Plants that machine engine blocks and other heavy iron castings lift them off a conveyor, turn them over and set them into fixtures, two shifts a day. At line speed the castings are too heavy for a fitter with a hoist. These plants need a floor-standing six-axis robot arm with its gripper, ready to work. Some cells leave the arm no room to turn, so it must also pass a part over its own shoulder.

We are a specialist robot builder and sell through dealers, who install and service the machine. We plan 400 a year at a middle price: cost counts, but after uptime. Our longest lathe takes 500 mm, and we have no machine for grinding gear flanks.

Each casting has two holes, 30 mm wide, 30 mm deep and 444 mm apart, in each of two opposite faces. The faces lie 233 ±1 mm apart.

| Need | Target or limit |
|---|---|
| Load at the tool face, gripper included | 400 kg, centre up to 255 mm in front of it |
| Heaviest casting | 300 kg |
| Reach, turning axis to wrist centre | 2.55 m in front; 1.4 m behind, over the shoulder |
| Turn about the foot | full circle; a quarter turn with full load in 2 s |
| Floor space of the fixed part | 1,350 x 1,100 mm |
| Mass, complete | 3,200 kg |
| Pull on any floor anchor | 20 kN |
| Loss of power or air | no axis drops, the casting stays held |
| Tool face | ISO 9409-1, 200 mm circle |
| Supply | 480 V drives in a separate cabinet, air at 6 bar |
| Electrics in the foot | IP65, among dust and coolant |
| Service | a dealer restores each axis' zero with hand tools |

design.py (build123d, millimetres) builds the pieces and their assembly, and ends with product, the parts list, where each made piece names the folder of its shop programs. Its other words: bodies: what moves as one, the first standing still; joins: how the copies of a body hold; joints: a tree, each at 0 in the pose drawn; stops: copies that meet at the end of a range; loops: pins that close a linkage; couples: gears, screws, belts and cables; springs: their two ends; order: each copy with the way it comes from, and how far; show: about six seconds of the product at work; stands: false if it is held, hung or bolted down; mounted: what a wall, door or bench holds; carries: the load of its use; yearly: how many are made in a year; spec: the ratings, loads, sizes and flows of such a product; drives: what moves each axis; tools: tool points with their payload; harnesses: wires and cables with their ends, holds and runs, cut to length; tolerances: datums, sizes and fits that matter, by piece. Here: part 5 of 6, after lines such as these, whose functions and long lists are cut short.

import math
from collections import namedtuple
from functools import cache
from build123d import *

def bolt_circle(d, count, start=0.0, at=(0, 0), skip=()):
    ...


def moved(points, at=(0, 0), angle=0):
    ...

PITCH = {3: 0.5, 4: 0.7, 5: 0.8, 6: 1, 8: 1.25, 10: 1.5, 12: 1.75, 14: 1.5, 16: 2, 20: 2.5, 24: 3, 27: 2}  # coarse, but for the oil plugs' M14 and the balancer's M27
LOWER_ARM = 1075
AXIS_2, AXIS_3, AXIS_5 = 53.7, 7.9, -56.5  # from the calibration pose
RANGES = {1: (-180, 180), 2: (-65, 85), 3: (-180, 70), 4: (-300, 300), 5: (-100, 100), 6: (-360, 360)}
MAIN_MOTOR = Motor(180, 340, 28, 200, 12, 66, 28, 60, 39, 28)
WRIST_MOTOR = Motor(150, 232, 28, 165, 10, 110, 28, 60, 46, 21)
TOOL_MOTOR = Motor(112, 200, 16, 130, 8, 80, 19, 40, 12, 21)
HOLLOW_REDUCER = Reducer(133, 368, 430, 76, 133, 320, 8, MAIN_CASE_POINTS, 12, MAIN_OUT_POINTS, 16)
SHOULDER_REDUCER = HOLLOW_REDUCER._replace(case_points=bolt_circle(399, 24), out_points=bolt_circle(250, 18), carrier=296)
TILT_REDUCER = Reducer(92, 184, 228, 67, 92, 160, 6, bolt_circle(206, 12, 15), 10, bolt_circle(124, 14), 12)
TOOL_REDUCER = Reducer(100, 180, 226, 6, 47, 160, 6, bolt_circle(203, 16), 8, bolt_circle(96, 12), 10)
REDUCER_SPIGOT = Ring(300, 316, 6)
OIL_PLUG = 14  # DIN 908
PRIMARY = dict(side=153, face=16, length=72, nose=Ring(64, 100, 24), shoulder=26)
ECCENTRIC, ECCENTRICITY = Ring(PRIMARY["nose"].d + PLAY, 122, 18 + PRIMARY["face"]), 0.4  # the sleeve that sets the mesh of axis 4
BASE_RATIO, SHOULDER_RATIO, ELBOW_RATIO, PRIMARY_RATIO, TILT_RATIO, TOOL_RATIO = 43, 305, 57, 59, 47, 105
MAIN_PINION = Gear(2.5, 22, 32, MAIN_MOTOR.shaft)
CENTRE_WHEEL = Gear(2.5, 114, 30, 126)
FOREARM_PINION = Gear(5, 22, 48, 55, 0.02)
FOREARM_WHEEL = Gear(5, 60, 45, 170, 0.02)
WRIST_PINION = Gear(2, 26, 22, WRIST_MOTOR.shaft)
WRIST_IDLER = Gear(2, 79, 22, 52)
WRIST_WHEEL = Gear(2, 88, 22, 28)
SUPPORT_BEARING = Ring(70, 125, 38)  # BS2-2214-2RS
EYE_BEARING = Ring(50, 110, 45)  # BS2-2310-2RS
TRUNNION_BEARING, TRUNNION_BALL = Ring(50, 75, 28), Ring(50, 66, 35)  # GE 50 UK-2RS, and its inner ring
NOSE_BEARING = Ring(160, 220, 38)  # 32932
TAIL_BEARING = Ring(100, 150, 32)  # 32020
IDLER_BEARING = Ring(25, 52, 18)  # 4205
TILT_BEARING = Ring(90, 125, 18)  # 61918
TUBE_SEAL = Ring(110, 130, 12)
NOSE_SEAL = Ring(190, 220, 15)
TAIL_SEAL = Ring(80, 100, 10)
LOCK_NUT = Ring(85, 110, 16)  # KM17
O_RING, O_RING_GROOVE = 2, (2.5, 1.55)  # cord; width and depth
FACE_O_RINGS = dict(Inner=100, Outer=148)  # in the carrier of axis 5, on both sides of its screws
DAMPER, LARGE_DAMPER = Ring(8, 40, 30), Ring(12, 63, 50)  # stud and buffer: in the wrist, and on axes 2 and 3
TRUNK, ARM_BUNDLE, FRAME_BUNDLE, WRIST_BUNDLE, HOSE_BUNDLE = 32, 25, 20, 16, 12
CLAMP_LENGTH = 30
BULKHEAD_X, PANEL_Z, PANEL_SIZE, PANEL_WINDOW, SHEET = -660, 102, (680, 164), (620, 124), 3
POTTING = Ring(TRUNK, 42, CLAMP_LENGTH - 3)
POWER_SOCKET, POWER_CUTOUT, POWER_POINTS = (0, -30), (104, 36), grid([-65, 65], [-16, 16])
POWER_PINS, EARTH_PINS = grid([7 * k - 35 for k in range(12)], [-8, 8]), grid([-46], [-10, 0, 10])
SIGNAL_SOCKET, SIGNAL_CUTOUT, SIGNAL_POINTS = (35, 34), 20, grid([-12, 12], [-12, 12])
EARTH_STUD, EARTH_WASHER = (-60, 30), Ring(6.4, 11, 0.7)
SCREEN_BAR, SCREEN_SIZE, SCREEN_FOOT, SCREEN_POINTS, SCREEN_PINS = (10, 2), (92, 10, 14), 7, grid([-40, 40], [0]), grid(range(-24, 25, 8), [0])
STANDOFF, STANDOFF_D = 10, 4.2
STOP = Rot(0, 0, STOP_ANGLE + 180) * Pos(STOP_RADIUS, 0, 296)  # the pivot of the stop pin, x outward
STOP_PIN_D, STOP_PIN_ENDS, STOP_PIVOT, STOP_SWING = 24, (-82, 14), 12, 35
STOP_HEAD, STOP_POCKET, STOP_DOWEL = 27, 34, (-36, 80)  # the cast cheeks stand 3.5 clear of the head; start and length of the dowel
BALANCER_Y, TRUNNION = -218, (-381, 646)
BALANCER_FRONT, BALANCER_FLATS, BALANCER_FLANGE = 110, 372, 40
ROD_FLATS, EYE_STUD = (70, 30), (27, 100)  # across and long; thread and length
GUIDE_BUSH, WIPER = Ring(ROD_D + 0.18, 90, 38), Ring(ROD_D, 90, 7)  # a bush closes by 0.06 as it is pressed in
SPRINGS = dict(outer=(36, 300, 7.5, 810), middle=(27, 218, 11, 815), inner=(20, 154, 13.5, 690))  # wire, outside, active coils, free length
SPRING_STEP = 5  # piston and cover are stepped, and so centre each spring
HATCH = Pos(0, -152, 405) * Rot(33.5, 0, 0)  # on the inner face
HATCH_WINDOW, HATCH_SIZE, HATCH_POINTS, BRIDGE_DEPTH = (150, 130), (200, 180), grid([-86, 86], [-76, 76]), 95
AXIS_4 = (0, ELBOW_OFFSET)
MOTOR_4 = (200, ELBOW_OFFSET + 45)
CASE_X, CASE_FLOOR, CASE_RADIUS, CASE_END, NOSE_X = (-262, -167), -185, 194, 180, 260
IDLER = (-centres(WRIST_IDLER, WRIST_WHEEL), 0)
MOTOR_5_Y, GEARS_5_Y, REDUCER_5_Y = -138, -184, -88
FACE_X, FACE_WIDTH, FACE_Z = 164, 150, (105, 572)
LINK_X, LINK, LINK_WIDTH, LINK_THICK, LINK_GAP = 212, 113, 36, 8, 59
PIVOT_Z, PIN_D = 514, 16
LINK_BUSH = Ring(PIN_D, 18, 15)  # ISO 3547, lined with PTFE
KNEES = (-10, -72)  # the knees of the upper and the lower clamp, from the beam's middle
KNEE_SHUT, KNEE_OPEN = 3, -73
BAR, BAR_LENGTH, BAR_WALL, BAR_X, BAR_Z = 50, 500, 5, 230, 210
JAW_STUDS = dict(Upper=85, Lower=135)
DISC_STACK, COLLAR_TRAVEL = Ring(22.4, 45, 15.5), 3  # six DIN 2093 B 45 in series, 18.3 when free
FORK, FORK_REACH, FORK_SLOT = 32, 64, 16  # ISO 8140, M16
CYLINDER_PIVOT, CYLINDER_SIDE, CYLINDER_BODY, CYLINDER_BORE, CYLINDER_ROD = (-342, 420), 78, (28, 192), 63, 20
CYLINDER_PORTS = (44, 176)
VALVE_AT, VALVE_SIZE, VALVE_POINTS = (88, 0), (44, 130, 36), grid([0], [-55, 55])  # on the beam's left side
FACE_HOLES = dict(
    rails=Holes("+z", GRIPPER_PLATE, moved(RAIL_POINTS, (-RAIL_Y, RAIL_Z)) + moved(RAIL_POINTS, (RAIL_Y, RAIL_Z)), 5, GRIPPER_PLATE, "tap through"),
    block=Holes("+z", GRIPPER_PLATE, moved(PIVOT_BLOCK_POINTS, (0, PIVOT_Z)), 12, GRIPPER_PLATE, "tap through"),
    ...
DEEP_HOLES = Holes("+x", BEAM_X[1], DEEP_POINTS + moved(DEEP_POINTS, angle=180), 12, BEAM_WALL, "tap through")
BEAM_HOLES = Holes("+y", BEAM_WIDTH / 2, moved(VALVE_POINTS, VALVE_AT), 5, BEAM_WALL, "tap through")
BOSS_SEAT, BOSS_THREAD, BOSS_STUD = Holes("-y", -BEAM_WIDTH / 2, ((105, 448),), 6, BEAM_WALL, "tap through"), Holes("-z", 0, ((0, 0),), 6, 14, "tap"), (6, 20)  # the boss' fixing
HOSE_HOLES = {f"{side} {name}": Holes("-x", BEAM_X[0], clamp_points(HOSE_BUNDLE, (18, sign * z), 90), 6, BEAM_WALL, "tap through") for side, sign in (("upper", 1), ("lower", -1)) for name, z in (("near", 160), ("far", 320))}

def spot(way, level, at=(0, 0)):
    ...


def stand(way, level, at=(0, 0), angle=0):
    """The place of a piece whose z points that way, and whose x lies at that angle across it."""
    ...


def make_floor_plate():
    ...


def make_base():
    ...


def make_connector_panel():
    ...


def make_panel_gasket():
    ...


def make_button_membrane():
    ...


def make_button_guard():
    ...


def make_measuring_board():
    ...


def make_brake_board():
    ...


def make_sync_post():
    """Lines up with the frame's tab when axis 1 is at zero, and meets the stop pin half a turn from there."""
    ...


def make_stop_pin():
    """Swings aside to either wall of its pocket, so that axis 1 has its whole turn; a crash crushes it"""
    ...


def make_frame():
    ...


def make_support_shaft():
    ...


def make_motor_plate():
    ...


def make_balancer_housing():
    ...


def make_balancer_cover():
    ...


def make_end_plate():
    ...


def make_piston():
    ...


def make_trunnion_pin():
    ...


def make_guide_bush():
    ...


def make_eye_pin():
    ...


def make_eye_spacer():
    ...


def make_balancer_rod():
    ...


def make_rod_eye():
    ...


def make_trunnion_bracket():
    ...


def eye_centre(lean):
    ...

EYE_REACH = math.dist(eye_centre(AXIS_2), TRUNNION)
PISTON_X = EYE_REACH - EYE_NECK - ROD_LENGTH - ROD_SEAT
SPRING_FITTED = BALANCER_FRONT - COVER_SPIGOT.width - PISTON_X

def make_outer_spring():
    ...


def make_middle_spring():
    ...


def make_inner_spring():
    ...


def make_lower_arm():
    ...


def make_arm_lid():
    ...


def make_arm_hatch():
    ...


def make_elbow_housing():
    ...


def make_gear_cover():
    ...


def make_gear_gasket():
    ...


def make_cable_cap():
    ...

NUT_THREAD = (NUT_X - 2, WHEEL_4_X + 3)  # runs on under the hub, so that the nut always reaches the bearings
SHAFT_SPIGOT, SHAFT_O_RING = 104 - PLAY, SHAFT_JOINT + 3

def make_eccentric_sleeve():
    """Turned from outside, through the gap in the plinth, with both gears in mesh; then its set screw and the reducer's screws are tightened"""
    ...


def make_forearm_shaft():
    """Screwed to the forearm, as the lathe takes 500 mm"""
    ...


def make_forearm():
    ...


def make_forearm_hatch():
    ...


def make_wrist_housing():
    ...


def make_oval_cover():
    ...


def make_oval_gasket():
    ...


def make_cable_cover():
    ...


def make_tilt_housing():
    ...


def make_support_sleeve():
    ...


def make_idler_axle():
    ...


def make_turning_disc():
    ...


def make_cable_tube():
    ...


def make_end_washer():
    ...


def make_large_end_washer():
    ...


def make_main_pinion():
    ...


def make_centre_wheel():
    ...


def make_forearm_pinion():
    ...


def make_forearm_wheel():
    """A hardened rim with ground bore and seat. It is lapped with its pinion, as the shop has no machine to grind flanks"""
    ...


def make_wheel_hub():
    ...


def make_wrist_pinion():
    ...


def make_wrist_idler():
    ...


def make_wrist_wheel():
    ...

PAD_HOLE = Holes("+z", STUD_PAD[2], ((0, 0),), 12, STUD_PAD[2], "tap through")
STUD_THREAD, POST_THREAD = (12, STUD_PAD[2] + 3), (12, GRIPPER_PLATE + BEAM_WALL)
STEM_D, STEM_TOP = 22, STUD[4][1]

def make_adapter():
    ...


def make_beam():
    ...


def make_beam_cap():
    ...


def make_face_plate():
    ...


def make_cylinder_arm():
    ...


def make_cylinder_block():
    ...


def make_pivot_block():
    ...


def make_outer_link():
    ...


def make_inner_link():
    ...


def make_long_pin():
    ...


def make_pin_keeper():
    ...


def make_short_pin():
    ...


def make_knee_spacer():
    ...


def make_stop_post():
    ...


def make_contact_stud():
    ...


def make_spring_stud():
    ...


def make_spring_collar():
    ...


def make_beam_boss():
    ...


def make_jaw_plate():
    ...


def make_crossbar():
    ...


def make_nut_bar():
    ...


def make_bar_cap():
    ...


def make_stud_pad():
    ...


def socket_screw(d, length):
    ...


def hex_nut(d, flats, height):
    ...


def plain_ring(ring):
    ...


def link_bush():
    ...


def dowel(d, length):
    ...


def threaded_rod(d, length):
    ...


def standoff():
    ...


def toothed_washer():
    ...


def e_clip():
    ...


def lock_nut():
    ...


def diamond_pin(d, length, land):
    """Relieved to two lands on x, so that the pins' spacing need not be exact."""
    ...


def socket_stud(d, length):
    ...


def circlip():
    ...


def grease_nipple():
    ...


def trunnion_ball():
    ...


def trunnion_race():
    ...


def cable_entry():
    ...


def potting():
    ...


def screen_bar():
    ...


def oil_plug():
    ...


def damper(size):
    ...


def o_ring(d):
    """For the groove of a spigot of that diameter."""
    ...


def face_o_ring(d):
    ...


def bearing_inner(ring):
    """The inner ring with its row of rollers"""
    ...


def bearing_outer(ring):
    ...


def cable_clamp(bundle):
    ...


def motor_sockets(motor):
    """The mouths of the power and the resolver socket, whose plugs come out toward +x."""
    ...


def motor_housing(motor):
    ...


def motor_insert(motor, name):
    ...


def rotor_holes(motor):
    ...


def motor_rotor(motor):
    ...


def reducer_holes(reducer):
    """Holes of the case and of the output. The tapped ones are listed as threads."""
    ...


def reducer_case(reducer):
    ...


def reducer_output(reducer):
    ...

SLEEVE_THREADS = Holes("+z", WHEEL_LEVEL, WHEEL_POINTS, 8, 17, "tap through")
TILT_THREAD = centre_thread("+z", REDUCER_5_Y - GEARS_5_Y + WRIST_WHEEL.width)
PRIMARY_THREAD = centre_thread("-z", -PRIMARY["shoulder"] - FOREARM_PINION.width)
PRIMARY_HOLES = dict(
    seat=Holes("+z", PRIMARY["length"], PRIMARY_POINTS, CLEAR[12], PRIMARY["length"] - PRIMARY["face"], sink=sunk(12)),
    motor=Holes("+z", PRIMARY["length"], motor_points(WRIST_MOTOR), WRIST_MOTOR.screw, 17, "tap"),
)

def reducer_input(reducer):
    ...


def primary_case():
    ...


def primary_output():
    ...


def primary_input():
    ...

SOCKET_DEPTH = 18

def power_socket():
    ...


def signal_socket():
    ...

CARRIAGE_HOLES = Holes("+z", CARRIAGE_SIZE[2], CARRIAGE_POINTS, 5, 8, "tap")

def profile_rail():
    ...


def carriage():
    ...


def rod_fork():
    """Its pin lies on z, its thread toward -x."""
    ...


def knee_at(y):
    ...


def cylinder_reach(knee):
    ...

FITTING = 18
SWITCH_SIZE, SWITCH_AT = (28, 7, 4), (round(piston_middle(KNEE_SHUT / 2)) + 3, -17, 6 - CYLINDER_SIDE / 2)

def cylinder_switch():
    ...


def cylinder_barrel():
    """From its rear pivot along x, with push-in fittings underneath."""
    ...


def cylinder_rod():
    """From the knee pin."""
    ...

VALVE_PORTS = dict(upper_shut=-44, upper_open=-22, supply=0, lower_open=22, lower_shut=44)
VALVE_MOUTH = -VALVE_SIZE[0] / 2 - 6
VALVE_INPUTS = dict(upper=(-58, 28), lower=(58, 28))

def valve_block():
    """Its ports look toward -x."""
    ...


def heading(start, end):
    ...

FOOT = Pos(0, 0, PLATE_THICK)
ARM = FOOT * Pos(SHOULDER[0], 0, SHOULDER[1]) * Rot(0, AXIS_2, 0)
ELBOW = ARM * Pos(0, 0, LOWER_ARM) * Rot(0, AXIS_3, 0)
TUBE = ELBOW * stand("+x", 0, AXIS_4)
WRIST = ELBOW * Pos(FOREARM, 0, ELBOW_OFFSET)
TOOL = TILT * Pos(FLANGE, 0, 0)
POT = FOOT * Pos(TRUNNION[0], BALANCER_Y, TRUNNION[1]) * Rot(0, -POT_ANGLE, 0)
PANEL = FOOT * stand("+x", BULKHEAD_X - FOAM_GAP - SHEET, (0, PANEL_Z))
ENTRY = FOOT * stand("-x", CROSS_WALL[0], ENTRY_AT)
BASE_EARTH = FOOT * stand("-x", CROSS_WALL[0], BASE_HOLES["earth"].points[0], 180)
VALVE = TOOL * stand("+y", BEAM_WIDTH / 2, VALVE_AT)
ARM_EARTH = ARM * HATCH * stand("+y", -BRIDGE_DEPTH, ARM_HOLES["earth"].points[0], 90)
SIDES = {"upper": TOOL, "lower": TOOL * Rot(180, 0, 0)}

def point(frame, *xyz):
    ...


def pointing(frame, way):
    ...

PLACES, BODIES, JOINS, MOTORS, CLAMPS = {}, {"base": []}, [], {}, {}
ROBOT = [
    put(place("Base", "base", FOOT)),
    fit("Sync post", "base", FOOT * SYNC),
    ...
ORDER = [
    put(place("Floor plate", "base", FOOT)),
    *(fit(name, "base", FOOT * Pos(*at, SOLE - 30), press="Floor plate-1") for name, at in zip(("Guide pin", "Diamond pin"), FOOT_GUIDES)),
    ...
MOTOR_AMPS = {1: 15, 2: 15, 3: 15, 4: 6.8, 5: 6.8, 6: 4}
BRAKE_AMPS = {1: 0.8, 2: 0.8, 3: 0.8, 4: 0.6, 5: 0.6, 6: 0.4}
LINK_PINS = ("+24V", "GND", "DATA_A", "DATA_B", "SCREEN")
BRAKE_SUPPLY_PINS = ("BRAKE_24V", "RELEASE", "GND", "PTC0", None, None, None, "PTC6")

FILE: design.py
BRAKE_WIRES = (("BRAKE_24V", "red", 4), ("RELEASE", "orange", 4), ("GND", "blue", 4), ("PTC0", "white", 0.01), ("PTC6", "yellow", 0.01))


def resolver_pins(*axes):
    return [net for axis in axes for net in ("EXC_P", "EXC_N", "SCREEN", f"SIN{axis}", "MID", f"COS{axis}", "MID", "SCREEN")]


def brake_pins(*axes):
    return [net for axis in axes for net in (f"BRAKE{axis}", "GND", f"PTC{axis - 1}", f"PTC{axis}")]


def way(frame, *points):
    return [point(frame, *at) for at in points]


def end(on, by, frame, at, out, row="+y", **more):
    return {"on": on, "by": by, "at": point(frame, *at), "out": pointing(frame, out), "row": pointing(frame, row), **more}


def terminals(first):
    """Up to eight screw terminals at the back of the power socket."""
    pins = moved((POWER_PINS[::-1] + EARTH_PINS[::-1])[first:first + 8], POWER_SOCKET)
    middle = (sum(u for u, _ in pins) / len(pins), POWER_SOCKET[1], SOCKET_DEPTH)
    return end("Power socket-1", "screw", PANEL, middle, "+z", "+x", pins={str(k): point(PANEL, *at, SOCKET_DEPTH) for k, at in enumerate(pins, first + 1)})


def motor_ends():
    """The M17 plugs of motor 6 have a quick lock: they are pushed home through the support sleeve, and latch without a turn."""
    return {
        f"{name}{axis}": end(unit["housing"], f"{'M23' if unit['size'] is MAIN_MOTOR else 'M17'} {pins}", unit["frame"], at, "+x", keyed=f"insert and label of {name} {axis}", backshell="potted")
        for axis, unit in MOTORS.items() for name, pins, at in zip(("motor", "resolver"), (9, 12), motor_sockets(unit["size"]))
    }


def board_pin(axis, count):
    """The plug of a board that serves an axis, and the first of that axis' pins."""
    return "1to3" if axis <= 3 else "4to6", count * ((axis - 1) % 3) + 1


def motor_wires(axis):
    (plug, first), amps = board_pin(axis, 4), MOTOR_AMPS[axis]
    power = zip((f"U{axis}", f"V{axis}", f"W{axis}", "PE"), ("brown", "black", "grey", "green-yellow"), (amps, amps, amps, 0))
    brake = zip(brake_pins(axis), ("red", "blue", "white", "yellow"), (BRAKE_AMPS[axis], BRAKE_AMPS[axis], 0.01, 0.01))
    return [
        *([net, f"power{(axis + 1) // 2}.{4 * axis - 3 + n}", f"motor{axis}.{1 + n}", f"{4 if axis <= 3 else 1} mm2 {colour} flex 600 V", load] for n, (net, colour, load) in enumerate(power)),
        *([net, f"brakes{plug}.{first + n}", f"motor{axis}.{5 + n}", f"0.34 mm2 {colour} flex 600 V", load] for n, (net, colour, load) in enumerate(brake)),
        ["SCREEN", f"screens.{axis}", f"motor{axis}.9", "1.5 mm2 pink flex"],
    ]


def resolver_cables(axis):
    plug, first = board_pin(axis, 8)
    colours = ("white", "brown", "drain", "green", "yellow", "grey", "pink", "drain")
    cores = [[net, str(first + n), str(1 + n), colour, 0.03 * (net != "SCREEN")] for n, (net, colour) in enumerate(zip(resolver_pins(axis), colours))]
    return [{"kind": f"{len(some) - 1}x0.14 PTFE screened robot cable", "from": f"resolvers{plug}", "to": f"resolver{axis}", "cores": some} for some in (cores[:3], cores[3:])]


def screen_terminals(*numbers):
    pins = {str(k): (*moved(SCREEN_PINS, SCREEN_BAR)[k - 1], SHEET + SCREEN_SIZE[2]) for k in numbers}
    return end("Screen bar-1", "screw", PANEL, [sum(values) / len(pins) for values in zip(*pins.values())], "+z", "+x", pins={k: point(PANEL, *at) for k, at in pins.items()})


def braided(*via):
    """A stretch that twists, in an open braid that lets the cores slide."""
    return {"via": list(via), "cover": "braid"}


def sleeved(*via):
    return {"via": list(via), "cover": "sleeve"}


def tied(*via):
    return {"via": list(via), "cover": "ties"}


ARM_HARNESS = {
    "name": "Arm",
    "after": "@wrist",
    "ends": {
        **{name: terminals(8 * k) for k, name in enumerate(("power1", "power2", "power3", "earths"))},
        "earth": end("Earth nut-1", "ring M6", PANEL, (*EARTH_STUD, SHEET), "+x", "+z"),
        "screens": screen_terminals(*RANGES),
        "arm_earth": end("Screw M6x8-2", "ring M6", ARM_EARTH, (0, 0, 0), "+x", "+z"),
        "base_earth": end("Screw M6x8-1", "ring M6", BASE_EARTH, (0, 0, 0), "+x", "+z"),
        **{f"{name}{plug}": {"board": board, "ref": ref, "keyed": "length of the branch, and label"} for name, board in (("brakes", "Brake board-1"), ("resolvers", "Measuring board-1")) for plug, ref in (("1to3", "J2"), ("4to6", "J3"))},
        **motor_ends(),
    },
    "holds": {
        "base": {"by": "Potting-1", "at": point(ENTRY, 0, 0, CLAMP_LENGTH - POTTING.width / 2), "along": [1, 0, 0]},
        "fork": {"at": point(ENTRY, 0, 0, -30), "along": [1, 0, 0]},
        **{hold: CLAMPS[hold] for hold in CLAMPS if hold not in HOSE_HOLES},
    },
    "runs": [
        *(tied(name, 350, *way(FOOT, (-540, y, z)), "base") for name, y, z in (("power1", 135, 55), ("power2", 105, 125), ("power3", -105, 125), ("earths", -135, 55))),
        ["earths", 100, "earth"],
        tied("screens", 350, *way(FOOT, (-540, -70, 170)), "base"),
        ["earths", 390, *way(FOOT, (-540, -190, 90)), "base_earth"],
        tied("brakes1to3", 440, "base"),
        tied("brakes4to6", 415, "base"),
        tied("resolvers1to3", 410, "base"),
        tied("resolvers4to6", 445, "base"),
        braided("base", 47, "fork"),
        braided("fork", 930, *way(FOOT, (-250, 40, 45), (-100, 50, 45), (-15, 25, 160), (-10, 25, 340), (60, 40, 452), (150, 88, 464)), "shelf"),
        braided("fork", 1072, *way(FOOT, (-230, -70, 40), (-90, -120, 30), (10, -90, 60), (0, -18, 160), (0, -18, 340), (60, -38, 450)), "floor"),
        *(sleeved("shelf", 540, *way(FOOT, (300, 215 + y, 540), (230, 190 + y, 660)), name) for name, y in (("motor1", 18), ("resolver1", -18))),
        *(sleeved("shelf", 670 - x, *way(FOOT, (285, 260, 475), (240 + x, 420, 600), (280 + x, 483, 750)), name) for name, x in (("motor2", -18), ("resolver2", 18))),
        sleeved("floor", 850, *way(FOOT, (330, -95, 530), (380, -95, 700)), *way(ARM, (0, -95, 70), (0, -125, 220)), "arm"),
        ["arm_earth", 140, *way(ARM * HATCH, (45, 15 - BRIDGE_DEPTH, 70)), "arm"],
        braided("arm", 1190, *way(ARM, (0, -380, 700), (0, -385, 820), (0, -361, 900), (0, -361, 980), (0, -290, 1070), (0, -130, LOWER_ARM)), "elbow"),
        *(sleeved("elbow", 250, name) for name in ("motor3", "resolver3")),
        *(sleeved("elbow", 365, *way(ELBOW, (50, 170, 5), (110, 200, 80)), name) for name in ("motor4", "resolver4")),
        sleeved("elbow", 535, *way(ELBOW, (-45, 160, -10), (-180, 200, -45), (-305, 180, -32)), "cap"),
        braided("cap", 1125, *way(ELBOW, (-345, 45, 115), (-270, *AXIS_4), (200, *AXIS_4)), "wrist"),
        *(sleeved("wrist", 230, *way(WRIST, (-400, 15, z), (-358, 56, z)), name) for name, z in (("motor5", 14), ("resolver5", -14))),
        *(sleeved("wrist", 665, *way(WRIST, (-400, 5, 2 * z), (-357, 70, 2 * z), (-320, 160, z), (-200, 195, z), (-70, 195, z), (-8, 160, z)), name) for name, z in (("motor6", -14), ("resolver6", 14))),
    ],

    "wires": [
        ["PE", "earths.25", "earth.1", "4 mm2 green-yellow"],
        ["PE", "earths.26", "base_earth.1", "4 mm2 green-yellow"],
        ["PE", "earths.27", "arm_earth.1", "4 mm2 green-yellow flex"],
        *(wire for axis in RANGES for wire in motor_wires(axis)),
    ],
    "cables": [cable for axis in RANGES for cable in resolver_cables(axis)],
}
LINK_HARNESS = {
    "name": "Link",
    "after": "Earth nut-1",
    "ends": {
        "socket": end("Signal socket-1", "solder", PANEL, (*SIGNAL_SOCKET, SOCKET_DEPTH), "+z", pins={str(k): point(PANEL, *at, SOCKET_DEPTH) for k, at in enumerate(bolt_circle(12, 9, -60, SIGNAL_SOCKET), 1)}),
        "board": {"board": "Measuring board-1", "ref": "J1"},
        "supply": {"board": "Brake board-1", "ref": "J1"},
        "screen": screen_terminals(len(SCREEN_PINS)),
    },
    "runs": [{"via": ["socket", 135, "board"], "cover": "twisted"}, braided("socket", 270, *way(PANEL, (-40, 50, 62), (-120, 30, 66)), "supply"), ["board", 150, "screen"]],
    "wires": [
        *([net, f"socket.{pin}", f"board.{pin}", f"AWG22 {colour}", 0.5] for pin, (net, colour) in enumerate(zip(LINK_PINS, ("red", "blue", "white", "green")), 1)),
        ["SCREEN", f"board.{len(LINK_PINS)}", f"screen.{len(SCREEN_PINS)}", "0.75 mm2 pink"],
        *([net, f"socket.{pin}", f"supply.{BRAKE_SUPPLY_PINS.index(net) + 1}", f"0.75 mm2 {colour}", amps] for pin, (net, colour, amps) in enumerate(BRAKE_WIRES, 5)),
    ],
}


def air_hoses(copy, side):
    """Both hoses of a cylinder and the lead of its switch run along the back of the beam."""
    frame, barrel = SIDES[side], PLACES["Cylinder barrel"][copy - 1]
    ports = dict(zip(("shut", "open"), CYLINDER_PORTS))
    return {
        "name": f"Air {side}",
        "ends": {
            **{f"valve_{name}": end("Valve block-1", "fitting", VALVE, (VALVE_MOUTH, VALVE_PORTS[f"{side}_{name}"], VALVE_SIZE[2] / 2), "-x") for name in ports},
            **{name: end(f"Cylinder barrel-{copy}", "fitting", barrel, (x, 0, -CYLINDER_SIDE / 2 - FITTING), "-z") for name, x in ports.items()},
            "input": end("Valve block-1", "M8 3", VALVE, (VALVE_MOUTH, *VALVE_INPUTS[side]), "-x"),
            "switch": end(f"Cylinder switch-{copy}", "lead", PLACES["Cylinder switch"][copy - 1], (SWITCH_SIZE[0] / 2 - 4, 0, SWITCH_SIZE[2]), "+z"),
        },
        "holds": {name: CLAMPS[f"{side} {name}"] for name in ("near", "far")},
        "runs": [
            *([name, length, "near"] for name, length in (("valve_shut", 150), ("valve_open", 170), ("input", 155))),
            ["near", 165, "far"],
            *(["far", length, name] for name, length in (("shut", 390), ("open", 255), ("switch", (315, 280)[copy - 1]))),
        ],
        "cables": [*({"kind": "PU hose 6x4", "d": 6, "from": f"valve_{name}", "to": name} for name in ports), {"kind": "M8 sensor cable", "d": 2.8, "from": "input", "to": "switch", "amps": 0.02}],
    }


FEED_HARNESSES = [  # they go on in the cell's dress pack
    {"name": name, "ends": {"valve": plug, "cell": {"by": "open", "body": "tool", "at": point(VALVE, *far), "out": pointing(VALVE, back)}}, "runs": [["valve", length, "cell"]], "cables": [{**cable, "from": "valve", "to": "cell"}]}
    for name, plug, far, back, length, cable in (
        ("Air supply", end("Valve block-1", "fitting", VALVE, (VALVE_MOUTH, 0, VALVE_SIZE[2] / 2), "-x"), (-56, 0, 60), "-z", 60, {"kind": "PU hose 6x4", "d": 6}),
        ("Valve cable", end("Valve block-1", "M12 5", VALVE, (0, VALVE_SIZE[1] / 2 + 12, VALVE_SIZE[2] / 2), "+y", "+x"), (0, VALVE_SIZE[1] / 2 + 94, VALVE_SIZE[2] / 2), "-y", 42, {"kind": "M12 sensor cable", "d": 5, "amps": 0.2}),
    )
]
HARNESSES = [ARM_HARNESS, LINK_HARNESS, *(air_hoses(copy, side) for copy, side in enumerate(SIDES, 1)), *FEED_HARNESSES]


# ================================================================ pieces
YELLOW, GREY, PLUM, LILAC, BLUE, WHITE, PINK = "#f7f59e paint", "#8c8c8c paint", "#6b5a70 paint", "#a690b8 paint", "#b4bedc paint", "#f2f2f2 paint", "#dc9ce0 paint"
IRON, LIGHT_ALLOY, STEEL, SHAFT_STEEL, GEAR_STEEL = "ductile iron", "aluminium A356", "mild steel S235", "alloy steel 42CrMo4", "case-hardening steel 16MnCr5"
MADE = {
    (IRON, YELLOW): ("Base", "Frame", "Lower arm", "Elbow housing", "Forearm", "Wrist housing", "Tilt housing", "Balancer housing", "Balancer cover", "Trunnion bracket", "Rod eye"),
    (LIGHT_ALLOY, YELLOW): ("Gear cover", "Cable cap", "Oval cover", "Cable cover"),
    (STEEL, YELLOW): ("Connector panel", "Button guard", "End plate", "Arm lid", "Arm hatch", "Forearm hatch"),
    ("steel C45", YELLOW): ("Motor plate", "Turning disc", "Support shaft", "Sync post", "Stop pin"),
    ("steel C45", "steel"): ("Piston", "Eye spacer", "Support sleeve", "Cable tube", "Forearm shaft", "Wheel hub", "Eccentric sleeve"),
    (SHAFT_STEEL, "steel"): ("Trunnion pin", "Eye pin", "Idler axle"),
    ("hardened shaft steel", YELLOW): ("Balancer rod",),
    ("phosphor bronze", "bronze"): ("Guide bush",),
    ("spring steel", "blackened steel"): ("Outer spring", "Middle spring", "Inner spring"),
    (GEAR_STEEL, "steel"): ("Main pinion", "Centre wheel", "Forearm pinion", "Forearm wheel", "Wrist pinion", "Wrist idler", "Wrist wheel"),
    (STEEL, "blackened steel"): ("End washer", "Large end washer"),
    ("rubber NBR", "black rubber"): ("Gear gasket", "Oval gasket"),
    ("silicone", "black rubber"): ("Button membrane",),
    ("foam", "black rubber"): ("Panel gasket",),
    ("FR4", "green plastic"): ("Measuring board", "Brake board"),
    (STEEL, GREY): ("Floor plate", "Beam", "Beam cap"),
    (STEEL, PLUM): ("Adapter", "Face plate"),
    (STEEL, LILAC): ("Cylinder arm", "Outer link", "Inner link", "Pin keeper"),
    (STEEL, BLUE): ("Crossbar", "Nut bar", "Bar cap", "Stud pad"),
    ("aluminium 7075-T6", BLUE): ("Jaw plate",),
    ("steel C45", WHITE): ("Pivot block", "Cylinder block"),
    (STEEL, WHITE): ("Beam boss",),
    (SHAFT_STEEL, "zinc steel"): ("Contact stud", "Spring stud", "Spring collar", "Long pin", "Short pin", "Knee spacer"),
    (SHAFT_STEEL, PINK): ("Stop post",),
}


def threads(*sets):
    """The tapped holes among these, as a bought unit lists them."""
    return [
        {"male": False, "d": holes.d, "pitch": PITCH[holes.d], "from": point(stand(holes.way, holes.level, at)), "to": point(stand(holes.way, holes.level, at), 0, 0, -holes.depth)}
        for holes in sets if holes.kind.startswith("tap") for at in holes.points
    ]


def thread(male, d, pitch, start, end, axis="z"):
    return [{"male": male, "d": d, "pitch": pitch, "from": list(spot(axis, start)), "to": list(spot(axis, end))}]


def bought(name, finish, kilograms, tapped=(), material="steel"):
    return {"bought": name, "finish": finish, "material": material, "grams": round(1000 * kilograms), **({"threads": tapped} if tapped else {})}


def motor_pieces(name, size, rating, brake, kilograms):
    shares = dict(housing=(YELLOW, 0.28), stator=("copper", 0.38), rotor=("steel", 0.22), brake=("blackened steel", 0.11), resolver=("steel", 0.13 / kilograms))
    return {f"{name} {part}": bought(f"AC servo motor 480 V {rating}, with 24 V spring brake of {brake} Nm, resolver and thermistor", finish, share * kilograms, threads(*rotor_holes(size)) if part == "rotor" else ()) for part, (finish, share) in shares.items()}


def reducer_pieces(name, rating, kilograms, size=None):
    case, output = reducer_holes(size) if size else (PRIMARY_HOLES.values(), PRIMARY_THREAD)
    shares = {HOLLOW_REDUCER: (0.42, 0.53, 0.05), SHOULDER_REDUCER: (0.44, 0.545, 0.015), None: (0.72, 0.18, 0.1)}.get(size, (0.42, 0.53, 0.05))
    unit = f"cycloidal reducer {rating}, with main bearings and output seal"
    return {
        f"{name} case": bought(unit, YELLOW, shares[0] * kilograms, threads(*case)),
        f"{name} output": bought(unit, "steel", shares[1] * kilograms, threads(output)),
        f"{name} input": bought(unit, "steel", shares[2] * kilograms, threads(*{HOLLOW_REDUCER: [SLEEVE_THREADS], TILT_REDUCER: [TILT_THREAD]}.get(size, ()))),
    }


def bearing_pieces(name, kind, ring, kilograms):
    return {f"{name} {part}": bought(f"{kind} {ring.bore} x {ring.d} x {ring.width}", "steel", kilograms / 2) for part in ("inner", "outer")}


REDUCER_TORQUE = {1: 8200, 2: 9000, 3: 8200, 4: 850, 5: 2200, 6: 1200}  # rated, by axis
SPIGOTS = {"Main motor": MAIN_MOTOR.pilot, "Wrist motor": WRIST_MOTOR.pilot, "Tool motor": TOOL_MOTOR.pilot, "Reducer": REDUCER_SPIGOT.d,
           "Shoulder": SHOULDER_REDUCER.carrier, "Primary": PRIMARY["nose"].d, "Shaft": round(SHAFT_SPIGOT), "Tilt": TILT_REDUCER.body, "Eccentric": ECCENTRIC.d}
AIR_CYLINDER = "air cylinder 63 x 80, double acting, 6 bar, with rear clevis, push-in fittings and a magnetic switch"
PIECES = {
    **{name: {"folder": name.lower().replace(" ", "_"), "material": material, "finish": finish} for (material, finish), names in MADE.items() for name in names},
    **{name: {"bought": "ISO4762 " + name.split()[1]} for name in PLACES if name.startswith("Screw")},  # class 12.9, fitted with thread lock
    "Screw M24x100": bought("socket cap screw M24 x 100, class 10.9", "blackened steel", 0.48, thread(True, 24, 3, 0, -100)),
    **motor_pieces("Main motor", MAIN_MOTOR, "11.5 kW 15 A, 36 Nm to 3050 rpm, peak 108 Nm", 90, 34),
    **motor_pieces("Wrist motor", WRIST_MOTOR, "5.1 kW 6.8 A, 18 Nm to 2700 rpm, peak 54 Nm", 32, 17),
    **motor_pieces("Tool motor", TOOL_MOTOR, "2.8 kW 4 A, 9.5 Nm to 2800 rpm, peak 28 Nm", 20, 9),
    **reducer_pieces("Base reducer", f"{BASE_RATIO}:1, hollow, {REDUCER_TORQUE[1]} Nm", 92, HOLLOW_REDUCER),
    **reducer_pieces("Elbow reducer", f"{ELBOW_RATIO}:1, hollow, {REDUCER_TORQUE[3]} Nm", 92, HOLLOW_REDUCER),
    **reducer_pieces("Shoulder reducer", f"{SHOULDER_RATIO}:1, {REDUCER_TORQUE[2]} Nm", 110, SHOULDER_REDUCER),
    **reducer_pieces("Primary reducer", f"{PRIMARY_RATIO}:1, {REDUCER_TORQUE[4]} Nm, filled for life", 10),
    **reducer_pieces("Tilt reducer", f"{TILT_RATIO}:1, {REDUCER_TORQUE[5]} Nm", 20, TILT_REDUCER),
    **reducer_pieces("Tool reducer", f"{TOOL_RATIO}:1, {REDUCER_TORQUE[6]} Nm, filled for life", 19, TOOL_REDUCER),
    **bearing_pieces("Support bearing", "sealed spherical roller bearing BS2-2214-2RS", SUPPORT_BEARING, 1.8),
    **bearing_pieces("Eye bearing", "sealed spherical roller bearing BS2-2310-2RS", EYE_BEARING, 2.1),
    **bearing_pieces("Trunnion bearing", "sealed maintenance-free spherical plain bearing GE 50 UK-2RS", TRUNNION_BEARING._replace(width=TRUNNION_BALL.width), 0.54),
    **bearing_pieces("Nose bearing", "taper roller bearing 32932", NOSE_BEARING, 4.2),
    **bearing_pieces("Tail bearing", "taper roller bearing 32020", TAIL_BEARING, 1.9),
    **bearing_pieces("Idler bearing", "double-row ball bearing 4205", IDLER_BEARING, 0.16),
    **bearing_pieces("Tilt bearing", "sealed ball bearing 61918", TILT_BEARING, 0.6),
    **{name: bought(f"radial shaft seal FKM {ring.bore} x {ring.d} x {ring.width}", "black rubber", ring.d / 1200, material="rubber FKM") for name, ring in (("Tube seal", TUBE_SEAL), ("Nose seal", NOSE_SEAL), ("Tail seal", TAIL_SEAL))},
    **{f"{name} clamp": bought(f"two-part cable clamp DIN 3015, {bundle} mm", "black plastic", 0.04, material="PA6") for name, bundle in (("Arm", ARM_BUNDLE), ("Frame", FRAME_BUNDLE), ("Wrist", WRIST_BUNDLE), ("Hose", HOSE_BUNDLE))},
    **{f"{name} O-ring": {"bought": f"O-ring NBR {d - 2 * O_RING} x {O_RING}", "finish": "black rubber", "material": "rubber NBR"} for name, d in SPIGOTS.items()},
    **{f"{name} face O-ring": {"bought": f"O-ring NBR {d - O_RING} x {O_RING}", "finish": "black rubber", "material": "rubber NBR"} for name, d in FACE_O_RINGS.items()},
    "Damper": bought("polyurethane stop buffer 40 x 30 with M8 stud", "#e8dc7a plastic", 0.06, thread(True, 8, PITCH[8], 0, -10), "plastic"),
    "Large damper": bought("polyurethane stop buffer 63 x 50 with M12 stud", "#e8dc7a plastic", 0.22, thread(True, 12, PITCH[12], 0, -15), "plastic"),
    "Base clamp": bought("flanged EMC potting bushing with screen ring and gasket, IP67", "nickel", 0.35, material="aluminium"),
    "Potting": bought("polyurethane casting resin", "black plastic", 0.03, material="plastic"),
    "Screen bar": bought("brass screen bar with seven screw terminals", "brass", 0.08, material="brass"),
    "Rod wiper": bought("metal-cased rod wiper NBR {} x {} x {}".format(*WIPER), "black rubber", 0.03, material="rubber NBR"),
    "Grease nipple": bought("grease nipple DIN 71412 A M6", "zinc steel", 0.003, thread(True, 6, PITCH[6], 0, -5.5)),
    "Idler circlip": {**bought("single-turn spiral retaining ring 52 x 0.8, internal", "blackened steel", 0.004), "flexible": True},
    "Disc springs": bought("six disc springs DIN 2093 B 45 in series, free length 18.3, 625 N/mm on the mean, 2070 N as fitted", "blackened steel", 0.1),
    "Diamond pin": bought("hardened and ground diamond dowel pin 20 m6 x 70", "steel", 0.13),
    "Stop dowel": {"bought": f"ISO2338 {STOP_PIVOT}x{STOP_DOWEL[1]}"},
    "Boss stud": {"bought": "ROD M{}x{}".format(*BOSS_STUD)},
    "Stud set screw": {"bought": "ISO4026 M8x16"},
    "Sleeve set screw": {"bought": "ISO4026 M6x25"},
    "Lock nut": bought("self-locking shaft nut M85 x 2", "steel", 0.45, thread(False, LOCK_NUT.bore, 2, 0, LOCK_NUT.width)),
    "Oil plug": bought("oil plug DIN 908 M14 x 1.5 with sealing ring", "zinc steel", 0.03, thread(True, OIL_PLUG, PITCH[OIL_PLUG], 0, -12)),
    "Power socket": bought("sealed heavy-duty panel socket, six modules of 4 pins and leading earth, 690 V 40 A", "grey paint", 0.3, material="aluminium"),
    "Signal socket": bought("sealed M23 panel socket, 12 pins, 60 V 8 A", "nickel", 0.05, material="brass"),
    "Rail": bought("profile rail for rollers, size 20, 220 long", "#c89a86 paint", 0.57),
    "Carriage": bought("long roller carriage for profile rail, size 20, static ratings 63 kN and 880 Nm in pitch", "#c89a86 paint", 0.47, threads(CARRIAGE_HOLES)),
    "Cylinder barrel": bought(AIR_CYLINDER, PINK, 1.7, material="aluminium"),
    "Cylinder switch": bought(AIR_CYLINDER, "black plastic", 0.001, material="plastic"),
    "Cylinder rod": bought(AIR_CYLINDER, "chrome", 0.5, thread(True, 16, 1.5, -FORK_REACH - 9, -FORK - 2, "x")),
    "Rod fork": bought("rod clevis ISO 8140 M16 x 1.5", "zinc steel", 0.3, thread(False, 16, 1.5, -FORK_REACH, -FORK, "x")),
    "Jaw fork": bought("clevis DIN 71752 G 16 x 32, M16 left-hand", "#8fc4de paint", 0.3, thread(False, 16, 2, -FORK_REACH, -FORK, "x")),
    "Valve block": bought("valve block, two bistable 5/2 valves with check valves, two sensor inputs, IO-Link, 24 V 2 W, 6 bar", "aluminium", 0.45, material="aluminium"),
    "Guide pin": {"bought": "ISO2338 20x70"},
    "Wrist dowel": {"bought": "ISO2338 10x30"},
    "Primary dowel": {"bought": "ISO2338 10x24"},
    "Tool dowel": {"bought": "ISO2338 12x28"},
    "Block dowel": {"bought": "ISO2338 8x24"},
    "Eye stud": bought("threaded stud M27 x 2 x 100, class 10.9", "blackened steel", 0.41, thread(True, EYE_STUD[0], PITCH[EYE_STUD[0]], 0, -EYE_STUD[1])),
    **{f"{side} stud": bought(f"adjusting stud M16 x {length}, right and left-hand, with hexagon socket", "zinc steel", length / 750, thread(True, 16, PITCH[16], 0, -length)) for side, length in JAW_STUDS.items()},
    "Earth washer": {"bought": "toothed lock washer DIN 6797 A 6.4", "finish": "zinc steel", "material": "steel"},
    "Jam nut": {"bought": "ISO4035 M16"},
    "Left-hand jam nut": bought("thin hexagon nut DIN 439 M16 left-hand", "zinc steel", 0.018, thread(False, 16, PITCH[16], 0, 8)),
    "Link bush": bought("wrapped plain bush ISO 3547, PTFE-lined, {} x {} x {}".format(*LINK_BUSH), "bronze", 0.006, material="bronze"),
    "Rod nut": {"bought": "ISO4035 M16x1.5"},
    "Earth nut": {"bought": "ISO4032 M6"},
    "Standoff": {"bought": f"STANDOFF M3x{STANDOFF}"},
    "E-clip": {"bought": "DIN6799 12"},
}
for size in ("M5x12", "M6x25", "M6x70", "M10x30", "M12x16", "M12x30", "M12x50", "M12x65", "M16x40", "M16x45", "M16x100"):  # these take the robot's top coat
    PIECES[f"Screw {size}"]["finish"] = YELLOW
PIECES["Forearm shaft"]["threads"] = thread(True, LOCK_NUT.bore, 2, *NUT_THREAD)
PIECES["Contact stud"]["threads"] = thread(True, 12, PITCH[12], -3, -STUD_THREAD[1])
PIECES["Spring stud"]["threads"] = PIECES["Contact stud"]["threads"]
PIECES["Stud pad"]["threads"] = threads(PAD_HOLE)
PIECES["Stop post"]["threads"] = thread(True, 12, PITCH[12], -3, -POST_THREAD[1])
PIECES["Guard post"] = {**PIECES["Stop post"], "finish": WHITE}
PIECES["Beam"]["threads"] = threads(BEAM_HOLES, BOSS_SEAT, DEEP_HOLES, *HOSE_HOLES.values())
PIECES["Face plate"]["threads"] = threads(*FACE_HOLES.values())


# ================================================================ joints and drives
def hinge(name, on, moves, frame, axis, at=(0, 0, 0), **more):
    return {"name": name, "type": "hinge", "on": on, "moves": moves, "at": point(frame, *at), "axis": pointing(frame, axis), **more}


def travel(axis, drawn=0):
    return [end - drawn for end in RANGES[axis]]


def swept(measure, values, drawn, margin=0.1):
    """The range of a joint that only follows, from its value as drawn."""
    changes = [measure(value) - measure(drawn) for value in values]
    return [round(min(changes) - margin, 2), round(max(changes) + margin, 2)]


LEANS = range(RANGES[2][0], RANGES[2][1] + 1)
JOINTS = [
    hinge("axis 1", "base", "frame", FOOT, "+z", (0, 0, 210), range=travel(1)),
    hinge("stop pin", "frame", "stop pin", FOOT * STOP, "+x", range=[-STOP_SWING, STOP_SWING]),
    hinge("axis 2", "frame", "arm", ARM, "+y", range=travel(2, AXIS_2)),
    hinge("axis 3", "arm", "elbow", ELBOW, "+y", (0, -270, 0), range=travel(3, AXIS_3)),
    hinge("axis 4", "elbow", "forearm", TUBE, "+z", range=travel(4)),
    hinge("axis 5", "forearm", "tilt", WRIST, "+y", range=travel(5, AXIS_5)),
    hinge("axis 6", "tilt", "tool", TOOL, "+x", (-50, 0, 0), range=travel(6)),
    hinge("wheel 1", "frame", "wheel 1", FOOT, "+z", (0, 0, 210)),
    hinge("wheel 3", "elbow", "wheel 3", ELBOW, "+y", (0, -270, 0)),
    hinge("pinion 4", "elbow", "pinion 4", ELBOW, "+x", (CASE_X[1] - 10, *MOTOR_4)),
    hinge("wheel 5", "forearm", "wheel 5", WRIST, "+y", (0, -140, 0)),
    hinge("idler", "forearm", "idler", WRIST, "+y", spot("y", GEARS_5_Y - 12, IDLER)),
    *(hinge(f"rotor {axis}", on, f"rotor {axis}", MOTORS[axis]["frame"], "+z", (0, 0, 20)) for axis, on in enumerate(("frame", "frame", "elbow", "elbow", "forearm", "tilt"), 1)),
    hinge("trunnions", "frame", "balancer", POT, "-y", range=swept(lambda lean: heading(TRUNNION, eye_centre(lean)), LEANS, AXIS_2)),
    hinge("balancer rod", "balancer", "rod", POT, "+x", (BALANCER_FRONT + 50, 0, 0), type="slide", range=swept(lambda lean: math.dist(TRUNNION, eye_centre(lean)), LEANS, AXIS_2)),
]
LOOPS = [{"between": ["rod", "arm"], "at": point(POT, EYE_REACH, 0, 0), "axis": [0, 1, 0]}]
STOPS = [{"joint": "stop pin", "at": side * STOP_SWING, "between": ["Stop pin-1", "Frame-1"]} for side in (-1, 1)]


def unit_couple(follows, drive, ratio, name):
    return {"follows": follows, "drive": drive, "ratio": ratio, "between": [f"{name} input-1", f"{name} output-1"], "unit": True}


def gear_couple(follows, drive, follower, driver, between):
    return {"follows": follows, "drive": drive, "ratio": -driver.teeth / follower.teeth, "between": between}


COUPLES = [
    unit_couple("wheel 1", "axis 1", BASE_RATIO, "Base reducer"),
    gear_couple("rotor 1", "wheel 1", MAIN_PINION, CENTRE_WHEEL, ["Main pinion-1", "Centre wheel-1"]),
    unit_couple("rotor 2", "axis 2", -SHOULDER_RATIO, "Shoulder reducer"),
    unit_couple("wheel 3", "axis 3", ELBOW_RATIO, "Elbow reducer"),
    gear_couple("rotor 3", "wheel 3", MAIN_PINION, CENTRE_WHEEL, ["Main pinion-2", "Centre wheel-2"]),
    gear_couple("pinion 4", "axis 4", FOREARM_PINION, FOREARM_WHEEL, ["Forearm pinion-1", "Forearm wheel-1"]),
    unit_couple("rotor 4", "pinion 4", -PRIMARY_RATIO, "Primary reducer"),
    unit_couple("wheel 5", "axis 5", -TILT_RATIO, "Tilt reducer"),
    gear_couple("idler", "wheel 5", WRIST_IDLER, WRIST_WHEEL, ["Wrist idler-1", "Wrist wheel-1"]),
    gear_couple("rotor 5", "idler", WRIST_PINION, WRIST_IDLER, ["Wrist pinion-1", "Wrist idler-1"]),
    unit_couple("rotor 6", "axis 6", -TOOL_RATIO, "Tool reducer"),
]
EFFICIENCY = 0.82
FIRST_STAGE = CENTRE_WHEEL.teeth / MAIN_PINION.teeth
GEARING = {  # rated and peak torque of the motor, ratio, degrees a second
    1: (36, 108, FIRST_STAGE * BASE_RATIO, 75),
    2: (36, 108, SHOULDER_RATIO, 60),
    3: (36, 108, FIRST_STAGE * ELBOW_RATIO, 60),
    4: (18, 54, PRIMARY_RATIO * FOREARM_WHEEL.teeth / FOREARM_PINION.teeth, 100),
    5: (18, 54, TILT_RATIO * WRIST_WHEEL.teeth / WRIST_PINION.teeth, 100),
    6: (9.5, 28, TOOL_RATIO, 160),
}
REDUCER_LIMIT = {**REDUCER_TORQUE, 4: REDUCER_TORQUE[4] * FOREARM_WHEEL.teeth / FOREARM_PINION.teeth}
# The balancer gives 3.7, 8.5, 11.1 and 14.2 kNm at 20, 45, 60 and 85 degrees of lean, about what leaning adds.
# With the rated load at the disc and the forearm level, axis 2 is left with 8.8 kNm at most; with its centre 255 further out, 9.8.
DRIVES = [  # the controller keeps the mean torque within the reducer's rating, and the peak within 2.5 times that
    {"joint": f"axis {axis}", "by": [MOTORS[axis]["stator"], MOTORS[axis]["rotor"]], "speed": speed, "brake": True,
     "rated": round(min(rated * ratio * EFFICIENCY, REDUCER_LIMIT[axis]), -1), "peak": round(min(peak * ratio * EFFICIENCY, 2.5 * REDUCER_LIMIT[axis]), -1)}
    for axis, (rated, peak, ratio, speed) in GEARING.items()
]
SPRUNG = [
    {"copy": f"{name.title()} spring-1", "from": ["rod", point(POT, PISTON_X + k * SPRING_STEP, 0, 0)], "to": ["balancer", point(POT, PISTON_X + k * SPRING_STEP + SPRING_FITTED, 0, 0)]}
    for k, name in enumerate(SPRINGS)
]
for copy, seat in enumerate(PLACES["Spring collar"], 1):
    collar = f"collar {copy}"
    JOINTS.append(hinge(collar, "lower jaw", collar, seat, "-z", (0, 0, STEM_TOP - 6), type="slide", range=[0, COLLAR_TRAVEL]))
    STOPS += [{"joint": collar, "at": at, "between": [f"Spring collar-{copy}", name]} for at, name in ((0, f"Spring stud-{copy}"), (COLLAR_TRAVEL, f"Stud pad-{len(PLACES['Contact stud']) + copy}"))]
    SPRUNG.append({"copy": f"Disc springs-{copy}", "from": ["lower jaw", point(seat)], "to": [collar, point(seat, 0, 0, DISC_STACK.width)]})

KNEE_WAY = range(KNEE_OPEN, KNEE_SHUT + 1)
STROKES = {side: swept(cylinder_reach, KNEE_WAY, knee, 0) for side, knee in zip(SIDES, KNEES)}
for copy, ((side, frame), drawn) in enumerate(zip(SIDES.items(), KNEES), 1):
    barrel = PLACES["Cylinder barrel"][copy - 1]
    swing = swept(lambda y: math.degrees(math.asin(y / LINK)), KNEE_WAY, drawn)
    JOINTS += [
        hinge(f"{side} cylinder pivot", "tool", f"{side} barrel", barrel, "+z", range=swept(lambda y: heading(CYLINDER_PIVOT, knee_at(y)), KNEE_WAY, drawn)),
        hinge(f"{side} clamp", f"{side} barrel", f"{side} rod", barrel, "+x", (CYLINDER_BODY[1], 0, 0), type="slide", range=STROKES[side]),
        hinge(f"{side} lever", "tool", f"{side} links", frame, "+x", (LINK_X, 0, PIVOT_Z), range=swing),
        hinge(f"{side} knee", f"{side} links", f"{side} strut", frame, "-x", (LINK_X, *knee_at(drawn)), range=[2 * end for end in swing]),
        hinge(f"{side} jaw", "tool", f"{side} jaw", frame, "+z", (FACE_X + 10, 0, BAR_Z), type="slide", range=swept(lambda y: 2 * knee_at(y)[1], KNEE_WAY, drawn)),
    ]
    LOOPS += [
        {"between": [f"{side} rod", f"{side} links"], "at": point(frame, LINK_X, *knee_at(drawn)), "axis": pointing(frame, "+x")},
        {"between": [f"{side} strut", f"{side} jaw"], "at": point(frame, LINK_X, 0, 2 * knee_at(drawn)[1] - PIVOT_Z), "axis": pointing(frame, "+x")},
    ]
    STOPS += [
        {"joint": f"{side} clamp", "at": STROKES[side][0], "between": [f"Cylinder rod-{copy}", f"Cylinder barrel-{copy}"]},
        {"joint": f"{side} clamp", "at": STROKES[side][1], "between": [f"Outer link-{2 * copy}", f"Stop post-{copy}"]},
    ]
    DRIVES.append({"joint": f"{side} clamp", "by": [f"Cylinder barrel-{copy}", f"Cylinder rod-{copy}"], "rated": 1680, "peak": 1870, "speed": 200})

JAWS_OPEN, JAWS_SHUT = ({f"{side} clamp": stroke[end] for side, stroke in STROKES.items()} for end in (0, 1))


def copies(name, piece):
    return [where * piece for where in PLACES[name]]


if __name__ == "__main__":
    assembly = Compound(children=[
        *copies("Base", make_base()),  # Base
        *copies("Sync post", make_sync_post()),  # Sync post
        *copies("Connector panel", make_connector_panel()),  # Connector panel
        *copies("Measuring board", make_measuring_board()),  # Measuring board
        *copies("Brake board", make_brake_board()),  # Brake board
        *copies("Frame", make_frame()),  # Frame
        *copies("Cable tube", make_cable_tube()),  # Cable tube
        *copies("Centre wheel", make_centre_wheel()),  # Centre wheel
        *copies("Main pinion", make_main_pinion()),  # Main pinion
        *copies("End washer", make_end_washer()),  # End washer
        *copies("Eye spacer", make_eye_spacer()),  # Eye spacer
        *copies("Lower arm", make_lower_arm()),  # Lower arm
        *copies("Balancer cover", make_balancer_cover()),  # Balancer cover
        *copies("Guide bush", make_guide_bush()),  # Guide bush
        *copies("Balancer rod", make_balancer_rod()),  # Balancer rod
        *copies("Inner spring", make_inner_spring()),  # Inner spring
        *copies("Middle spring", make_middle_spring()),  # Middle spring
        *copies("Outer spring", make_outer_spring()),  # Outer spring
        *copies("Piston", make_piston()),  # Piston
        *copies("Balancer housing", make_balancer_housing()),  # Balancer housing
        *copies("End plate", make_end_plate()),  # End plate
        *copies("Trunnion pin", make_trunnion_pin()),  # Trunnion pin
        *copies("Rod eye", make_rod_eye()),  # Rod eye
        *copies("Eye pin", make_eye_pin()),  # Eye pin
        *copies("Motor plate", make_motor_plate()),  # Motor plate
        *copies("Support shaft", make_support_shaft()),  # Support shaft
        *copies("Trunnion bracket", make_trunnion_bracket()),  # Trunnion bracket
        *copies("Forearm", make_forearm()),  # Forearm
        *copies("Forearm shaft", make_forearm_shaft()),  # Forearm shaft
        *copies("Forearm pinion", make_forearm_pinion()),  # Forearm pinion
        *copies("Large end washer", make_large_end_washer()),  # Large end washer
        *copies("Gear cover", make_gear_cover()),  # Gear cover
        *copies("Elbow housing", make_elbow_housing()),  # Elbow housing
        *copies("Forearm wheel", make_forearm_wheel()),  # Forearm wheel
        *copies("Wheel hub", make_wheel_hub()),  # Wheel hub
        *copies("Gear gasket", make_gear_gasket()),  # Gear gasket
        *copies("Wrist idler", make_wrist_idler()),  # Wrist idler
        *copies("Wrist housing", make_wrist_housing()),  # Wrist housing
        *copies("Tilt housing", make_tilt_housing()),  # Tilt housing
        *copies("Support sleeve", make_support_sleeve()),  # Support sleeve
        *copies("Wrist pinion", make_wrist_pinion()),  # Wrist pinion
        *copies("Wrist wheel", make_wrist_wheel()),  # Wrist wheel
        *copies("Idler axle", make_idler_axle()),  # Idler axle
        *copies("Oval gasket", make_oval_gasket()),  # Oval gasket
        *copies("Oval cover", make_oval_cover()),  # Oval cover
        *copies("Turning disc", make_turning_disc()),  # Turning disc
        *copies("Arm lid", make_arm_lid()),  # Arm lid
        *copies("Arm hatch", make_arm_hatch()),  # Arm hatch
        *copies("Cable cap", make_cable_cap()),  # Cable cap
        *copies("Cable cover", make_cable_cover()),  # Cable cover
        *copies("Floor plate", make_floor_plate()),  # Floor plate
        *copies("Beam", make_beam()),  # Beam
        *copies("Adapter", make_adapter()),  # Adapter
        *copies("Beam cap", make_beam_cap()),  # Beam cap
        *copies("Face plate", make_face_plate()),  # Face plate
        *copies("Crossbar", make_crossbar()),  # Crossbar
        *copies("Nut bar", make_nut_bar()),  # Nut bar
        *copies("Bar cap", make_bar_cap()),  # Bar cap
        *copies("Stud pad", make_stud_pad()),  # Stud pad
        *copies("Contact stud", make_contact_stud()),  # Contact stud
        *copies("Jaw plate", make_jaw_plate()),  # Jaw plate
        *copies("Pivot block", make_pivot_block()),  # Pivot block
        *copies("Cylinder arm", make_cylinder_arm()),  # Cylinder arm
        *copies("Cylinder block", make_cylinder_block()),  # Cylinder block
        *copies("Short pin", make_short_pin()),  # Short pin
        *copies("Inner link", make_inner_link()),  # Inner link
        *copies("Knee spacer", make_knee_spacer()),  # Knee spacer
        *copies("Outer link", make_outer_link()),  # Outer link
        *copies("Long pin", make_long_pin()),  # Long pin
        *copies("Pin keeper", make_pin_keeper()),  # Pin keeper
        *copies("Stop post", make_stop_post()),  # Stop post
        *copies("Guard post", make_stop_post()),  # Guard post
        *copies("Panel gasket", make_panel_gasket()),  # Panel gasket
        *copies("Button membrane", make_button_membrane()),  # Button membrane
        *copies("Button guard", make_button_guard()),  # Button guard
        *copies("Stop pin", make_stop_pin()),  # Stop pin
        *copies("Eccentric sleeve", make_eccentric_sleeve()),  # Eccentric sleeve
        *copies("Forearm hatch", make_forearm_hatch()),  # Forearm hatch
        *copies("Beam boss", make_beam_boss()),  # Beam boss
        *copies("Boss stud", threaded_rod(*BOSS_STUD)),  # Boss stud
        *copies("Spring stud", make_spring_stud()),  # Spring stud
        *copies("Spring collar", make_spring_collar()),  # Spring collar
        *copies("Base clamp", cable_entry()),  # Base clamp
        *copies("Potting", potting()),  # Potting
        *copies("Damper", damper(DAMPER)),  # Damper
        *copies("Large damper", damper(LARGE_DAMPER)),  # Large damper
        *copies("Eye stud", threaded_rod(*EYE_STUD)),  # Eye stud
        *copies("Upper stud", socket_stud(16, JAW_STUDS["Upper"])),  # Upper stud
        *copies("Lower stud", socket_stud(16, JAW_STUDS["Lower"])),  # Lower stud
        *copies("Stud set screw", socket_stud(8, 16)),  # Stud set screw
        *copies("Sleeve set screw", socket_stud(6, 25)),  # Sleeve set screw
        *copies("Stop dowel", dowel(STOP_PIVOT, STOP_DOWEL[1])),  # Stop dowel
        *copies("Diamond pin", diamond_pin(20, 70, 39)),  # Diamond pin
        *copies("Rod wiper", plain_ring(WIPER)),  # Rod wiper
        *copies("Grease nipple", grease_nipple()),  # Grease nipple
        *copies("Trunnion bearing inner", trunnion_ball()),  # Trunnion bearing inner
        *copies("Trunnion bearing outer", trunnion_race()),  # Trunnion bearing outer

        *copies("Eccentric O-ring", o_ring(SPIGOTS["Eccentric"])),  # Eccentric O-ring
        *copies("Inner face O-ring", face_o_ring(FACE_O_RINGS["Inner"])),  # Inner face O-ring
        *copies("Outer face O-ring", face_o_ring(FACE_O_RINGS["Outer"])),  # Outer face O-ring
        *copies("Idler circlip", circlip()),  # Idler circlip
        *copies("Disc springs", plain_ring(DISC_STACK)),  # Disc springs
        *copies("Cylinder switch", cylinder_switch()),  # Cylinder switch
        *copies("Standoff", standoff()),  # Standoff
        *copies("Power socket", power_socket()),  # Power socket
        *copies("Signal socket", signal_socket()),  # Signal socket
        *copies("Screen bar", screen_bar()),  # Screen bar
        *copies("Earth washer", toothed_washer()),  # Earth washer
        *copies("Earth nut", hex_nut(6, 10, 5.2)),  # Earth nut
        *copies("Tube seal", plain_ring(TUBE_SEAL)),  # Tube seal
        *copies("Base reducer case", reducer_case(HOLLOW_REDUCER)),  # Base reducer case
        *copies("Base reducer output", reducer_output(HOLLOW_REDUCER)),  # Base reducer output
        *copies("Base reducer input", reducer_input(HOLLOW_REDUCER)),  # Base reducer input
        *copies("Reducer O-ring", o_ring(SPIGOTS["Reducer"])),  # Reducer O-ring
        *copies("Main motor housing", motor_housing(MAIN_MOTOR)),  # Main motor housing
        *copies("Main motor stator", motor_insert(MAIN_MOTOR, "stator")),  # Main motor stator
        *copies("Main motor brake", motor_insert(MAIN_MOTOR, "brake")),  # Main motor brake
        *copies("Main motor resolver", motor_insert(MAIN_MOTOR, "resolver")),  # Main motor resolver
        *copies("Main motor rotor", motor_rotor(MAIN_MOTOR)),  # Main motor rotor
        *copies("Main motor O-ring", o_ring(SPIGOTS["Main motor"])),  # Main motor O-ring
        *copies("Oil plug", oil_plug()),  # Oil plug
        *copies("Arm clamp", cable_clamp(ARM_BUNDLE)),  # Arm clamp
        *copies("Frame clamp", cable_clamp(FRAME_BUNDLE)),  # Frame clamp
        *copies("Support bearing inner", bearing_inner(SUPPORT_BEARING)),  # Support bearing inner
        *copies("Support bearing outer", bearing_outer(SUPPORT_BEARING)),  # Support bearing outer
        *copies("Eye bearing inner", bearing_inner(EYE_BEARING)),  # Eye bearing inner
        *copies("Eye bearing outer", bearing_outer(EYE_BEARING)),  # Eye bearing outer
        *copies("Shoulder reducer case", reducer_case(SHOULDER_REDUCER)),  # Shoulder reducer case
        *copies("Shoulder reducer output", reducer_output(SHOULDER_REDUCER)),  # Shoulder reducer output
        *copies("Shoulder reducer input", reducer_input(SHOULDER_REDUCER)),  # Shoulder reducer input
        *copies("Shoulder O-ring", o_ring(SPIGOTS["Shoulder"])),  # Shoulder O-ring
        *copies("Nose seal", plain_ring(NOSE_SEAL)),  # Nose seal
        *copies("Nose bearing inner", bearing_inner(NOSE_BEARING)),  # Nose bearing inner
        *copies("Nose bearing outer", bearing_outer(NOSE_BEARING)),  # Nose bearing outer
        *copies("Shaft O-ring", o_ring(SPIGOTS["Shaft"])),  # Shaft O-ring
        *copies("Primary reducer case", primary_case()),  # Primary reducer case
        *copies("Primary reducer output", primary_output()),  # Primary reducer output
        *copies("Primary reducer input", primary_input()),  # Primary reducer input
        *copies("Primary O-ring", o_ring(SPIGOTS["Primary"])),  # Primary O-ring
        *copies("Wrist motor housing", motor_housing(WRIST_MOTOR)),  # Wrist motor housing
        *copies("Wrist motor stator", motor_insert(WRIST_MOTOR, "stator")),  # Wrist motor stator
        *copies("Wrist motor brake", motor_insert(WRIST_MOTOR, "brake")),  # Wrist motor brake
        *copies("Wrist motor resolver", motor_insert(WRIST_MOTOR, "resolver")),  # Wrist motor resolver
        *copies("Wrist motor rotor", motor_rotor(WRIST_MOTOR)),  # Wrist motor rotor
        *copies("Wrist motor O-ring", o_ring(SPIGOTS["Wrist motor"])),  # Wrist motor O-ring
        *copies("Tail seal", plain_ring(TAIL_SEAL)),  # Tail seal
        *copies("Elbow reducer case", reducer_case(HOLLOW_REDUCER)),  # Elbow reducer case
        *copies("Elbow reducer output", reducer_output(HOLLOW_REDUCER)),  # Elbow reducer output
        *copies("Elbow reducer input", reducer_input(HOLLOW_REDUCER)),  # Elbow reducer input
        *copies("Tail bearing inner", bearing_inner(TAIL_BEARING)),  # Tail bearing inner
        *copies("Tail bearing outer", bearing_outer(TAIL_BEARING)),  # Tail bearing outer
        *copies("Lock nut", lock_nut()),  # Lock nut
        *copies("Wrist clamp", cable_clamp(WRIST_BUNDLE)),  # Wrist clamp
        *copies("Idler bearing inner", bearing_inner(IDLER_BEARING)),  # Idler bearing inner
        *copies("Idler bearing outer", bearing_outer(IDLER_BEARING)),  # Idler bearing outer
        *copies("Tilt reducer case", reducer_case(TILT_REDUCER)),  # Tilt reducer case
        *copies("Tilt reducer output", reducer_output(TILT_REDUCER)),  # Tilt reducer output
        *copies("Tilt reducer input", reducer_input(TILT_REDUCER)),  # Tilt reducer input
        *copies("Tilt O-ring", o_ring(SPIGOTS["Tilt"])),  # Tilt O-ring
        *copies("Tool reducer case", reducer_case(TOOL_REDUCER)),  # Tool reducer case
        *copies("Tool reducer output", reducer_output(TOOL_REDUCER)),  # Tool reducer output
        *copies("Tool reducer input", reducer_input(TOOL_REDUCER)),  # Tool reducer input
        *copies("Tool motor housing", motor_housing(TOOL_MOTOR)),  # Tool motor housing
        *copies("Tool motor stator", motor_insert(TOOL_MOTOR, "stator")),  # Tool motor stator
        *copies("Tool motor brake", motor_insert(TOOL_MOTOR, "brake")),  # Tool motor brake
        *copies("Tool motor resolver", motor_insert(TOOL_MOTOR, "resolver")),  # Tool motor resolver
        *copies("Tool motor rotor", motor_rotor(TOOL_MOTOR)),  # Tool motor rotor
        *copies("Tool motor O-ring", o_ring(SPIGOTS["Tool motor"])),  # Tool motor O-ring
        *copies("Tilt bearing inner", bearing_inner(TILT_BEARING)),  # Tilt bearing inner
        *copies("Tilt bearing outer", bearing_outer(TILT_BEARING)),  # Tilt bearing outer
        *copies("Wrist dowel", dowel(10, 30)),  # Wrist dowel
        *copies("Primary dowel", dowel(10, 24)),  # Primary dowel
        *copies("Guide pin", dowel(20, 70)),  # Guide pin
        *copies("Tool dowel", dowel(12, 28)),  # Tool dowel
        *copies("Valve block", valve_block()),  # Valve block
        *copies("Hose clamp", cable_clamp(HOSE_BUNDLE)),  # Hose clamp
        *copies("Rail", profile_rail()),  # Rail
        *copies("Carriage", carriage()),  # Carriage
        *copies("Jam nut", hex_nut(16, 24, 8)),  # Jam nut
        *copies("Left-hand jam nut", hex_nut(16, 24, 8)),  # Left-hand jam nut
        *copies("Jaw fork", rod_fork()),  # Jaw fork
        *copies("Cylinder barrel", cylinder_barrel()),  # Cylinder barrel
        *copies("Cylinder rod", cylinder_rod()),  # Cylinder rod
        *copies("Rod nut", hex_nut(16, 24, 8)),  # Rod nut
        *copies("Rod fork", rod_fork()),  # Rod fork
        *copies("Block dowel", dowel(8, 24)),  # Block dowel
        *copies("Link bush", link_bush()),  # Link bush
        *copies("E-clip", e_clip()),  # E-clip
        *copies("Screw M3x8", socket_screw(3, 8)),  # Screw M3x8
        *copies("Screw M4x10", socket_screw(4, 10)),  # Screw M4x10
        *copies("Screw M5x12", socket_screw(5, 12)),  # Screw M5x12
        *copies("Screw M5x20", socket_screw(5, 20)),  # Screw M5x20
        *copies("Screw M5x45", socket_screw(5, 45)),  # Screw M5x45
        *copies("Screw M6x8", socket_screw(6, 8)),  # Screw M6x8
        *copies("Screw M6x10", socket_screw(6, 10)),  # Screw M6x10
        *copies("Screw M6x12", socket_screw(6, 12)),  # Screw M6x12
